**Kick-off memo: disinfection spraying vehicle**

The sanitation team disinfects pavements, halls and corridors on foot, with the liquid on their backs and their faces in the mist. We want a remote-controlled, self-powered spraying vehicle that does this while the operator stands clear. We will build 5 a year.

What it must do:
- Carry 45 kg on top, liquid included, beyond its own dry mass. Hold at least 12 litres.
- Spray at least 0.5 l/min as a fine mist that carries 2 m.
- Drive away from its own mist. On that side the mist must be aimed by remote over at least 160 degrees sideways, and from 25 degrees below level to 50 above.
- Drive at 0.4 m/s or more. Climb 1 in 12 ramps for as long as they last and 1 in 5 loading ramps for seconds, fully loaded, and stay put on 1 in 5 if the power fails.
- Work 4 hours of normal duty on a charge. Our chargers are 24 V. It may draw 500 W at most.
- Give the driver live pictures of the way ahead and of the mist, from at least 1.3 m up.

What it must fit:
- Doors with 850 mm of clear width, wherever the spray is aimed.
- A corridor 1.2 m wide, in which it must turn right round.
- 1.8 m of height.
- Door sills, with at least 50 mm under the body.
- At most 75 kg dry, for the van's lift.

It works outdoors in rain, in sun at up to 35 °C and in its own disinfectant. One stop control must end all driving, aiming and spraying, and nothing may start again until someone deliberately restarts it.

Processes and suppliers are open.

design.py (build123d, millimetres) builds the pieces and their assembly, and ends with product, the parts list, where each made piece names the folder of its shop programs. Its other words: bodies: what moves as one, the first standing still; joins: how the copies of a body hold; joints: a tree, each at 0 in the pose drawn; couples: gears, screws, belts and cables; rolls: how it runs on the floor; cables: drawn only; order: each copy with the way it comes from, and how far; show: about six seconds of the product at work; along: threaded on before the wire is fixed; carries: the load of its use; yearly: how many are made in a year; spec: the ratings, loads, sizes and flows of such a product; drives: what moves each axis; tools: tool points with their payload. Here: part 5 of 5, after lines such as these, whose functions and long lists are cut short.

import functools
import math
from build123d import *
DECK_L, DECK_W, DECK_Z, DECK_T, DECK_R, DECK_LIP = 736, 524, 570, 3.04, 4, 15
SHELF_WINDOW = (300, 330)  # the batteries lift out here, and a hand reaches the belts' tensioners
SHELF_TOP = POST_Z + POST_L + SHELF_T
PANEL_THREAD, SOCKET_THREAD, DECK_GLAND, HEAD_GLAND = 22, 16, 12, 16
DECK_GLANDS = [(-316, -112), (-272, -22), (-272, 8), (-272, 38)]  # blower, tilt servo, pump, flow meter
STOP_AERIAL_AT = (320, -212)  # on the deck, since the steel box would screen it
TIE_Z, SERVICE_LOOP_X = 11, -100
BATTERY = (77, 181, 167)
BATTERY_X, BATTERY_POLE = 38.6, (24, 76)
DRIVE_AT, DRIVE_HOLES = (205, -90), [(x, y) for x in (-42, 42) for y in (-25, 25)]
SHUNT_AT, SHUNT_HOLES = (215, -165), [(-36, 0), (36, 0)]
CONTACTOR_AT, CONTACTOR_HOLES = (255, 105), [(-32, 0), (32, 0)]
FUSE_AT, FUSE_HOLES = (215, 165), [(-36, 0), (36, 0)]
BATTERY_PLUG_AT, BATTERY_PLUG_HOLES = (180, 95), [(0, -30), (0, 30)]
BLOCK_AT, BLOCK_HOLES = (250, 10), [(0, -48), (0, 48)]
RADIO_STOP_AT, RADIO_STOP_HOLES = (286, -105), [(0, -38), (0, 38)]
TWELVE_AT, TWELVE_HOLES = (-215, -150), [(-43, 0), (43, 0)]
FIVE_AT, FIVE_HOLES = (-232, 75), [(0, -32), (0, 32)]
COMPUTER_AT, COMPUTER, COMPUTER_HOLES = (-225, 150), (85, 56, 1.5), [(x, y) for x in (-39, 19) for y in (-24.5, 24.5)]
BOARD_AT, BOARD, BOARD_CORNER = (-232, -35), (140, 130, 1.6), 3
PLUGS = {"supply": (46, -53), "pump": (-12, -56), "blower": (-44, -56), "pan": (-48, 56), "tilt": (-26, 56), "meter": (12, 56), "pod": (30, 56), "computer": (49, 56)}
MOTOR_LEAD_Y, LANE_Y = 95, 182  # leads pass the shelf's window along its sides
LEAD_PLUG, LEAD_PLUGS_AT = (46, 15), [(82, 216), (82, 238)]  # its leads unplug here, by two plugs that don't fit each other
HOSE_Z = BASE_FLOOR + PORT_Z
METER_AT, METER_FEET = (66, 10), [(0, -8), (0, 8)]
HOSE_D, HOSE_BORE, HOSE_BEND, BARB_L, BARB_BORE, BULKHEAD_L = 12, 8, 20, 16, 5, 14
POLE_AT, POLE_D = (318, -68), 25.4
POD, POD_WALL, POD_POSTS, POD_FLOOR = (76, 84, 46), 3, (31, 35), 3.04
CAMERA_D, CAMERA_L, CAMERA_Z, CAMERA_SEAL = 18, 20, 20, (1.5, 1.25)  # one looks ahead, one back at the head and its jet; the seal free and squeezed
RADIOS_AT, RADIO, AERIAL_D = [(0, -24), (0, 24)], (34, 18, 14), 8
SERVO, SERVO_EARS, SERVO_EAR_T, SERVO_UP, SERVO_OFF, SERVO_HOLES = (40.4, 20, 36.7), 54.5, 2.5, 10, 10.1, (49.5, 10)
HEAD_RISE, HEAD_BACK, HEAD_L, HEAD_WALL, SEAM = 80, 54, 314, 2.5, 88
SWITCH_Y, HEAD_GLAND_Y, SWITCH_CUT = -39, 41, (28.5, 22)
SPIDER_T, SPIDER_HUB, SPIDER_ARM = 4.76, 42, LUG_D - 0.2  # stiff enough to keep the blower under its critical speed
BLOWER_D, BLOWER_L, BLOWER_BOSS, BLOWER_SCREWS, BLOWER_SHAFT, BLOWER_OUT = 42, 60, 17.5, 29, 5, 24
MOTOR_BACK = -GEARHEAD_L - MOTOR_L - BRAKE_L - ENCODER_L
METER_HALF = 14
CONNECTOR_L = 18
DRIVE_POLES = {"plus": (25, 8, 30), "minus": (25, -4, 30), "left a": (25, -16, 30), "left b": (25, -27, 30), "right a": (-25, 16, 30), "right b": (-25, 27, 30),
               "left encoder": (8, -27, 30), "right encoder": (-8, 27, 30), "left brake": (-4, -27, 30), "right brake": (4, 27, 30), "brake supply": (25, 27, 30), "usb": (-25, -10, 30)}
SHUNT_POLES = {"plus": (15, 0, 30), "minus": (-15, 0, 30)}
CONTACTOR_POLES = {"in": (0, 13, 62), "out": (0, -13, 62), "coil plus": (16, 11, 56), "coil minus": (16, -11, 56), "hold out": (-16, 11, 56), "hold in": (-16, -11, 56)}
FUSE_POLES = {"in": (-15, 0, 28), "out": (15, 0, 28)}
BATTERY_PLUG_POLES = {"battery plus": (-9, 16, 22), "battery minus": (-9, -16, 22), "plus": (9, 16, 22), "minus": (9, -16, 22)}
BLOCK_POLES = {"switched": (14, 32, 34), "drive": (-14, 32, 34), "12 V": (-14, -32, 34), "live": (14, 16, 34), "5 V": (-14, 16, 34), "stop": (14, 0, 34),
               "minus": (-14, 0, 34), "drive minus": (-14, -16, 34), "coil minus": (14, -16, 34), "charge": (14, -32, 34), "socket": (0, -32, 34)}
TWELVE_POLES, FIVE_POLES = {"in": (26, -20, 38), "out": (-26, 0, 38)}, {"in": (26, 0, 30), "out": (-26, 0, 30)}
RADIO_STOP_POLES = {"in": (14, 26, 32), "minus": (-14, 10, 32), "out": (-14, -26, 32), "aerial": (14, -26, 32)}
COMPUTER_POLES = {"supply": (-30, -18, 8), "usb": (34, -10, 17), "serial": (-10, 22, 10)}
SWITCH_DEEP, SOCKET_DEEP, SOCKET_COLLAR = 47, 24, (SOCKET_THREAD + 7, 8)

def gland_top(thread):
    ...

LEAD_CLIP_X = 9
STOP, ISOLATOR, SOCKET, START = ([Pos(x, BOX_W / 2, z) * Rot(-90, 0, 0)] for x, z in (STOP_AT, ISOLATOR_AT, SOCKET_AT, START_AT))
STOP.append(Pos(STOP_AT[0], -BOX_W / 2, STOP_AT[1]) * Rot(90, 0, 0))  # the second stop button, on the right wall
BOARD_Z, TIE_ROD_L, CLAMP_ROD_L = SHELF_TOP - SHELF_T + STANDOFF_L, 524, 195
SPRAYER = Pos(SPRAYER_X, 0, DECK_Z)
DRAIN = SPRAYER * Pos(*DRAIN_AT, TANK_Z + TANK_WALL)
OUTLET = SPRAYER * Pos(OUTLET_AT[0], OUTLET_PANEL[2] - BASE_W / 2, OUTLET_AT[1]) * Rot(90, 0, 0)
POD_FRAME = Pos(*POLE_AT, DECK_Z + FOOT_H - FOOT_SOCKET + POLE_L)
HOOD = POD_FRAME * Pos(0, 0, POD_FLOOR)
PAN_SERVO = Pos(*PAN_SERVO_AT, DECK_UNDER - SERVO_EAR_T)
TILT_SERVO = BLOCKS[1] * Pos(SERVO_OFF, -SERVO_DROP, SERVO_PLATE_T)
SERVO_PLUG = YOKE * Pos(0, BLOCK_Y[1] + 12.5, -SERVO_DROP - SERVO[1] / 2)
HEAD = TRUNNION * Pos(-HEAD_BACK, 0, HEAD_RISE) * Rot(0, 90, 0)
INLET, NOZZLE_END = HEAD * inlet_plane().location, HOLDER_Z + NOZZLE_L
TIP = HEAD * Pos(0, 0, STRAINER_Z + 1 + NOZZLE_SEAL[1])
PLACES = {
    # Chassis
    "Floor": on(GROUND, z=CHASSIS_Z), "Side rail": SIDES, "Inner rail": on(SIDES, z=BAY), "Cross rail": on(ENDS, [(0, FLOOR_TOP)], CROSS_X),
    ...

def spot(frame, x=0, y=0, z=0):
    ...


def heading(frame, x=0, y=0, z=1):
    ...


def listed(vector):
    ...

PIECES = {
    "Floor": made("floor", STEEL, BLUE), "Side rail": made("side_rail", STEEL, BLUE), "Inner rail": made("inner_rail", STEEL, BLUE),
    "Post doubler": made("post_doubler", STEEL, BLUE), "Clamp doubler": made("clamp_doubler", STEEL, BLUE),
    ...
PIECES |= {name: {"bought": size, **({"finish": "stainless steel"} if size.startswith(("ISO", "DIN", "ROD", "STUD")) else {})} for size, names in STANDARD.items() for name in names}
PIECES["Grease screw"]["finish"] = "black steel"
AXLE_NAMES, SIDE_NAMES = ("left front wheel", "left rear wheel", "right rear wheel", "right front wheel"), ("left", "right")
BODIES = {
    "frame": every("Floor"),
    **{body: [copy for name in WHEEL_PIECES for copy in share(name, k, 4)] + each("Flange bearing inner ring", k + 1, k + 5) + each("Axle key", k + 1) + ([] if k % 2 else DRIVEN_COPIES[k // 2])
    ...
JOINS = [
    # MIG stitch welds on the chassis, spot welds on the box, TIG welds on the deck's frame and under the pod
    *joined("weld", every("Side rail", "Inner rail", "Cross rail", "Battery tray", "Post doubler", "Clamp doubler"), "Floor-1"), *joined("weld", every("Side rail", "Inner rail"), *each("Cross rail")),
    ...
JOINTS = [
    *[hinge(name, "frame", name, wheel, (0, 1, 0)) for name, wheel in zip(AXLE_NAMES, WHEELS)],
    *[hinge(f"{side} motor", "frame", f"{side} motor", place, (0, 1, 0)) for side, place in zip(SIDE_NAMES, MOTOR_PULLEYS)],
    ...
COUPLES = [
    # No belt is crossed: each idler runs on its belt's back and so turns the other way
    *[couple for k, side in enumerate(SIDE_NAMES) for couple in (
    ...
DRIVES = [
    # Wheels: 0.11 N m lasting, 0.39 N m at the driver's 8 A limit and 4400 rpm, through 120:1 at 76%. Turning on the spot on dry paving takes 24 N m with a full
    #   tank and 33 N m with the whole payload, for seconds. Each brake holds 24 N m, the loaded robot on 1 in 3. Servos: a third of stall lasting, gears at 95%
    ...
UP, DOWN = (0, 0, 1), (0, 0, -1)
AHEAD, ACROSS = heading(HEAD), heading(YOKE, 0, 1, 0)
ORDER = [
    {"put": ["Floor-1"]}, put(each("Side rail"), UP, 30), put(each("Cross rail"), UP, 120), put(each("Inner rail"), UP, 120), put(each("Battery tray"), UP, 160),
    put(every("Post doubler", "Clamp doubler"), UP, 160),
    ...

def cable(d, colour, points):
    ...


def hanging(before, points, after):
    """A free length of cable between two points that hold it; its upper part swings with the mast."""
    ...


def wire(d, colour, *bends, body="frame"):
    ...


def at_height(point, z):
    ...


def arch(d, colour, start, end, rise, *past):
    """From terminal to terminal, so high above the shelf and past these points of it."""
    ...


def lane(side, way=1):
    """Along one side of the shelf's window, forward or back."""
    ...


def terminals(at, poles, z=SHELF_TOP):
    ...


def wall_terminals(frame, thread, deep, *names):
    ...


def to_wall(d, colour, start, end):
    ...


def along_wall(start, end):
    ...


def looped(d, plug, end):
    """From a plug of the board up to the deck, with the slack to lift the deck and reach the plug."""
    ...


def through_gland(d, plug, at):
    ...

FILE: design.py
def through_tie(k, aside=0, way=1):
    tie = PLACES["Tie mount"][k]
    return "frame", spot(tie, 0, aside, TIE_Z), heading(tie, way, 0, 0)


DRIVER, CONTACTOR, FUSE, BLOCK = terminals(DRIVE_AT, DRIVE_POLES), terminals(CONTACTOR_AT, CONTACTOR_POLES), terminals(FUSE_AT, FUSE_POLES), terminals(BLOCK_AT, BLOCK_POLES)
TWELVE, FIVE, SHUNT, BATTERY_PLUG = terminals(TWELVE_AT, TWELVE_POLES), terminals(FIVE_AT, FIVE_POLES), terminals(SHUNT_AT, SHUNT_POLES), terminals(BATTERY_PLUG_AT, BATTERY_PLUG_POLES)
STOP_ENDS, START_ENDS = (wall_terminals(frame, PANEL_THREAD, SWITCH_DEEP, "in", "out") for frame in (STOP, START))
ISOLATOR_ENDS = wall_terminals(ISOLATOR, PANEL_THREAD, SWITCH_DEEP, "battery", "run", "charge")
RIGHT_STOP_ENDS, RADIO_STOP = wall_terminals(STOP[1:], PANEL_THREAD, SWITCH_DEEP, "out", "in"), terminals(RADIO_STOP_AT, RADIO_STOP_POLES)
SOCKET_ENDS = wall_terminals(SOCKET, SOCKET_THREAD, SOCKET_DEEP, "link in", "plus", "link out", "minus")
HOST, PLUG = terminals(COMPUTER_AT, COMPUTER_POLES, BOARD_Z), terminals(BOARD_AT, {name: (*at, BOARD[2]) for name, at in PLUGS.items()}, BOARD_Z)
PLUS, MINUS = ([spot(battery, BATTERY_POLE[0], way * BATTERY_POLE[1], BATTERY[2] + 6) for battery in PLACES["Battery"]] for way in (1, -1))

def motor_lead(k, name, d, colour, aside, rise):
    start, end = DRIVER[f"{SIDE_NAMES[k]} {name}"], spot(PLACES["Drive motor"][k], aside, 0, MOTOR_BACK - 5)
    under = Vector(end.X, (-MOTOR_LEAD_Y, MOTOR_LEAD_Y)[k], end.Z)
    past = [(x, LANE_Y, SHELF_TOP + rise) for x in (SHELF_WINDOW[0] / 2, end.X)] * k
    return wire(d, colour, start, at_height(start, SHELF_TOP + rise), *past, at_height(under, SHELF_TOP + rise), under, end)


def pod_lead(way):
    """Through the gland, up the pole and over to a radio in the pod."""
    start, under = PLUG["pod"] + Vector(2.5 * way, 0, 0), Vector(POLE_AT[0], POLE_AT[1] + 1.5 * way, SHELF_TOP + 160 - 4 * way)
    return wire(2.4, "black", start, at_height(start, under.Z), under, at_height(under, DECK_Z + 100),
                *[spot(POD_FRAME, x, way * y, z) for x, y, z in ((0, 6, -80), (0, 6, 38), (8, 28, 38), (8, 28, POD_FLOOR + RADIO[2]))])


def sprayer_lead(d, colour, name, k, aside, inside):
    """Over the deck to its plug, and from there through the notch in the base's left side."""
    gland, (x, y), z = DECK_GLANDS[2 + k], LEAD_PLUGS_AT[k], DECK_Z + LEAD_PLUG[1] / 2 + 1
    rising, first, second = through_gland(d, PLUG[name], gland), through_tie(2, aside), through_tie(3, aside)
    inside = [spot(SPRAYER, *point) for point in inside]
    return [cable(d, colour, rising[:-1] + hanging(rising[-1], [(gland[0] + 26, 0.7 * gland[1], DECK_Z + 46), (-196, 0.2 * gland[1] - 8, DECK_Z + 30)], first)[:-1]
                  + hanging(first, [(-160 - aside, 115, DECK_Z + 6)], second)[:-1] + hanging(second, [(-80, 238 + aside, DECK_Z + 16)], ("frame", (x - LEAD_PLUG[0] / 2, y, z), (1, 0, 0)))),
            wire(d, colour, (x + LEAD_PLUG[0] / 2, y, z), (inside[0].X, y, inside[0].Z), *inside)]


BLOWER_RISING, TILT_RISING = through_gland(6, PLUG["blower"], DECK_GLANDS[0]), through_gland(3, PLUG["tilt"], DECK_GLANDS[1])
PAN_LEAD, BLOWER_TAGS = spot(PAN_SERVO, 0, 0, SERVO_UP - SERVO[2] - 3), SEAM - SPIDER_T - BLOWER_L - 6

# Rails: 24 V 40 A from two 12.8 V 30 Ah batteries in series (768 Wh), through their plug and the 40 A fuse to the isolator. At "charge" it joins them to the
#   charging socket alone (5 A fuse), and the robot is dead; at "run" the socket is dead, and the live 24 V feeds the 5 V 5 A converter (computer; fused 3 A)
#   and the stop circuit (fused 2 A).
# Stop circuit: the radio stop's contacts, both stop buttons, the link in the socket's cap, then the start button beside the contactor's own holding contact, then the contactor's coil and the
#   supply of both brakes. Stop button, radio stop, lost radio link, open socket or lost supply drop the contactor and apply the brakes, and only the start button brings them back.
# The contactor switches the 24 V of the motor driver (2 x 20 A, 6 mm2), whose shunt regulator takes what the motors feed back, and of the 12 V 20 A converter (fused 15 A).
# Drive motors: channels 1 and 2 of the motor driver, two 2.5 mm2 leads each; their encoders go to its encoder inputs, their brakes (0.25 A each) to its brake outputs.
#   The computer commands it by USB.
# Control board (serial line from the computer), 12 V, 16.2 A at most, each branch with its blade fuse: pump 2.5 A (5 A) and blower 7 A, limited to 8 (10 A), on the two
#   MOSFET outputs; pan and tilt servos, 2.5 A each (3 A), on 3-core cables; video transmitter and the two cameras behind it, 0.5 A (1 A); the modules (1 A), which
#   feed the flow meter on its pulse input and the radio receiver. The stop button cuts all of these.
CABLES = [
    arch(6, "black", MINUS[0], PLUS[1], -28), arch(6, "red", PLUS[0], BATTERY_PLUG["battery plus"], 55), arch(6, "black", MINUS[1], BATTERY_PLUG["battery minus"], 65),
    arch(6, "red", BATTERY_PLUG["plus"], FUSE["in"], 58), arch(6, "black", BATTERY_PLUG["minus"], BLOCK["minus"], 62),
    to_wall(6, "red", FUSE["out"], ISOLATOR_ENDS["battery"]), to_wall(6, "red", CONTACTOR["in"], ISOLATOR_ENDS["run"]),
    to_wall(6, "red", BLOCK["charge"], ISOLATOR_ENDS["charge"]), to_wall(3, "red", BLOCK["socket"], SOCKET_ENDS["plus"]), to_wall(3, "black", BLOCK["minus"], SOCKET_ENDS["minus"]),
    arch(6, "red", CONTACTOR["in"], BLOCK["live"], 112), arch(6, "red", CONTACTOR["out"], BLOCK["switched"], 95),
    arch(6, "red", BLOCK["drive"], DRIVER["plus"], 78), arch(6, "black", BLOCK["drive minus"], DRIVER["minus"], 92),
    arch(4, "red", DRIVER["plus"], SHUNT["plus"], 100), arch(4, "black", DRIVER["minus"], SHUNT["minus"], 50),
    # The radio stop's receiver, then the right stop button, then across the box to the left one, under the leads to the pole.
    #   The aerial's lead is drawn by its direct run; it is bought 0.5 m long, and its slack for lifting the deck is tied in a loop
    arch(2.5, "yellow", BLOCK["stop"], RADIO_STOP["in"], 60), arch(2.5, "black", DRIVER["minus"], RADIO_STOP["minus"], 60), to_wall(2.5, "yellow", RADIO_STOP["out"], RIGHT_STOP_ENDS["in"]),
    wire(2.5, "yellow", RIGHT_STOP_ENDS["out"], RIGHT_STOP_ENDS["out"] + Vector(0, 40, 0), (305, -60, SHELF_TOP + 110), (305, 60, SHELF_TOP + 110), STOP_ENDS["in"] - Vector(0, 40, 0), STOP_ENDS["in"]),
    wire(3, "black", RADIO_STOP["aerial"], at_height(RADIO_STOP["aerial"], SHELF_TOP + 80), (*STOP_AERIAL_AT, SHELF_TOP + 130), (*STOP_AERIAL_AT, DECK_Z - 8)),
    along_wall(STOP_ENDS["out"], SOCKET_ENDS["link in"]), along_wall(SOCKET_ENDS["link out"], START_ENDS["in"]),
    to_wall(2.5, "yellow", CONTACTOR["hold in"], START_ENDS["in"]), to_wall(2.5, "yellow", CONTACTOR["hold out"], START_ENDS["out"]),
    arch(2.5, "yellow", CONTACTOR["hold out"], CONTACTOR["coil plus"], 75), arch(2.5, "yellow", CONTACTOR["coil plus"], DRIVER["brake supply"], 120),
    arch(2.5, "black", CONTACTOR["coil minus"], BLOCK["coil minus"], 125),
    arch(7, "grey", BLOCK["12 V"], TWELVE["in"], 110, *lane(-1, -1)), arch(5, "grey", BLOCK["5 V"], FIVE["in"], 100, *lane(1, -1)),
    arch(7, "grey", TWELVE["out"], PLUG["supply"], 70), arch(4, "grey", FIVE["out"], HOST["supply"], 55),
    arch(4, "blue", HOST["usb"], DRIVER["usb"], 110, *lane(1)), arch(3, "blue", HOST["serial"], PLUG["computer"], 48),
    *[motor_lead(k, *lead) for k in (0, 1) for lead in (("a", 3.5, "red", 9, 72), ("b", 3.5, "black", 3, 78), ("encoder", 4, "grey", -3, 84), ("brake", 3.5, "yellow", -9, 90))],
    cable(3, "orange", looped(3, PLUG["pan"], PAN_LEAD)),
    *sprayer_lead(5, "black", "pump", 0, -2.6, [(14, 160, 4), (14, 115, 4), (14, 115, HOSE_Z - 20)]),
    *sprayer_lead(4, "white", "meter", 1, 2.6, [(36, 160, 4), (36, 112, 4), (44, 70, 22), (60, 45, 22), (60, METER_AT[1] + METER_HALF, 22)]),
    # Pod: leads to receiver and transmitter, and from the transmitter to each camera
    pod_lead(1), pod_lead(-1),
    *[wire(2, "yellow", spot(camera, z=-CAMERA_L), *[spot(HOOD, way * x, y, z) for x, y, z in ((9, 0, CAMERA_Z), (13, -16, 30), (13, -30, 30), (13, -30, RADIO[2]))])
      for camera, way in zip(PLACES["Camera"], (1, -1))],
    # Tilt servo: its wires hang beside the mast
    cable(3, "#9aa832", TILT_RISING[:-1] + hanging(TILT_RISING[-1], [(-274, -26, 645), (-312, -30, 705), (-277, -32, 757), (-232, -32, 802), (-220, -34, 842), (-184, -30, 902)],
                                                   ("mast", spot(SERVO_PLUG, 0, 0, -11), UP))),
    wire(1.8, "orange", *[spot(TILT_SERVO, x, y, SERVO_UP - SERVO[2] - z) for x, y, z in ((0, 0, 3), (0, 0, 12), (-6, -16, 12), (-6, -16, 0.8))], body="mast"),
    # Blower: along the deck and up in a free loop; in the head one core goes through the switch
    cable(6, "black", BLOWER_RISING[:-1] + hanging(BLOWER_RISING[-1], [(-302, -128, 618), (-266, -146, 600), (-200, -146, 575), (-110, -146, 576), (-46, -146, 606), (-22, -150, 670), (-27, -158, 762),
                                                                       (-52, -170, 837), (-96, -184, 925), (-116, -194, 982), (-140, -198, 1040)],
                                                   ("head", spot(HEAD, 0, HEAD_GLAND_Y, -gland_top(HEAD_GLAND)), AHEAD)) + [("head", spot(HEAD, 0, HEAD_GLAND_Y, 8), AHEAD)]),
    *[wire(1.8, colour, *[spot(HEAD, *point) for point in points], body="head") for colour, points in (
        ("black", [(0, HEAD_GLAND_Y - 1.5, 8), (0, HEAD_GLAND_Y - 1.5, BLOWER_TAGS + 3), (0, 13.3, BLOWER_TAGS + 3)]),
        ("red", [(1.5, HEAD_GLAND_Y, 8), (1.5, HEAD_GLAND_Y, 18), (LEAD_CLIP_X, 26, 17), (LEAD_CLIP_X, 14, HEAD_WALL + 3.5), (LEAD_CLIP_X, -10, HEAD_WALL + 3.5),
                 (22, -20, 14), (22, SWITCH_Y + 5.5, 22), (6.4, SWITCH_Y + 5.5, 22)]),
        ("red", [(-6.4, SWITCH_Y + 5.5, 22), (-20, SWITCH_Y + 5.5, 22), (-20, -13, BLOWER_TAGS + 2), (-2, -13, BLOWER_TAGS + 2)]))],
    cable(HOSE_D, "black", hanging(("frame", spot(OUTLET, 0, 0, CONNECTOR_L - 8), heading(OUTLET)), [(180, -188, 627), (130, -198, 618), (40, -172, 592)], through_tie(0, way=-1))[:-1]
          + hanging(through_tie(0, way=-1), [(-180, -162, 577)], through_tie(1, way=-1))[:-1]
          + hanging(through_tie(1, way=-1), [(-363, -175, 617), (-386, -210, 703), (-383, -250, 820), (-374, -270, 958), (-364, -260, 1038), (-345, -220, 1103)],
                    ("head", spot(INLET, 0, 0, CONNECTOR_L - 8), -heading(INLET)))),
]

product = {
    "name": "Disinfection spraying robot, four-wheel skid-steered, outdoor",
    "yearly": 5,
    "pieces": PIECES,
    "bodies": BODIES,
    "joins": JOINS,
    "joints": JOINTS,
    "couples": COUPLES,
    "drives": DRIVES,
    "rolls": {"along": [1, 0, 0], "wheels": [[name, f"Tyre-{k}"] for k, name in enumerate(AXLE_NAMES, 1)]},
    "tools": [{"on": "Nozzle tip-1", "at": listed(spot(TIP, 0, 0, 7)), "payload_kg": 0}, {"on": "Deck-1", "at": [0, 0, DECK_Z], "payload_kg": 45}],
    "carries": [{"on": ["Deck-1"], "newtons": 440}],
    "cables": CABLES,
    "order": ORDER,
    "show": [
        {"move": {"roll": 450, "blower": 1440}, "seconds": 1.5},
        {"move": {"pan": -45, "tilt": 20, "blower": 2880}, "seconds": 1},
        {"move": {"pan": 60, "tilt": 0, "blower": 4320}, "seconds": 1.5},
        {"move": {"pan": 20, "tilt": -45, "blower": 5760}, "seconds": 1},
        {"move": {"roll": 0, "pan": 0, "tilt": 0, "blower": 7200}, "seconds": 1.5},
    ],
    "spec": {"size": [None, 720, None], "grams": 60000, "volts": 24, "watts": 500, "run_hours": 4,
             "flows": [{"of": "water", "bar": 3, "in": listed(spot(DRAIN)), "out": listed(spot(OUTLET, 0, 0, 4)), "bore": 4},
                       {"of": "water", "bar": 3, "in": listed(spot(INLET, 0, 0, 4)), "out": listed(spot(TIP, 0, 0, 5.5)), "bore": 1}]},
}
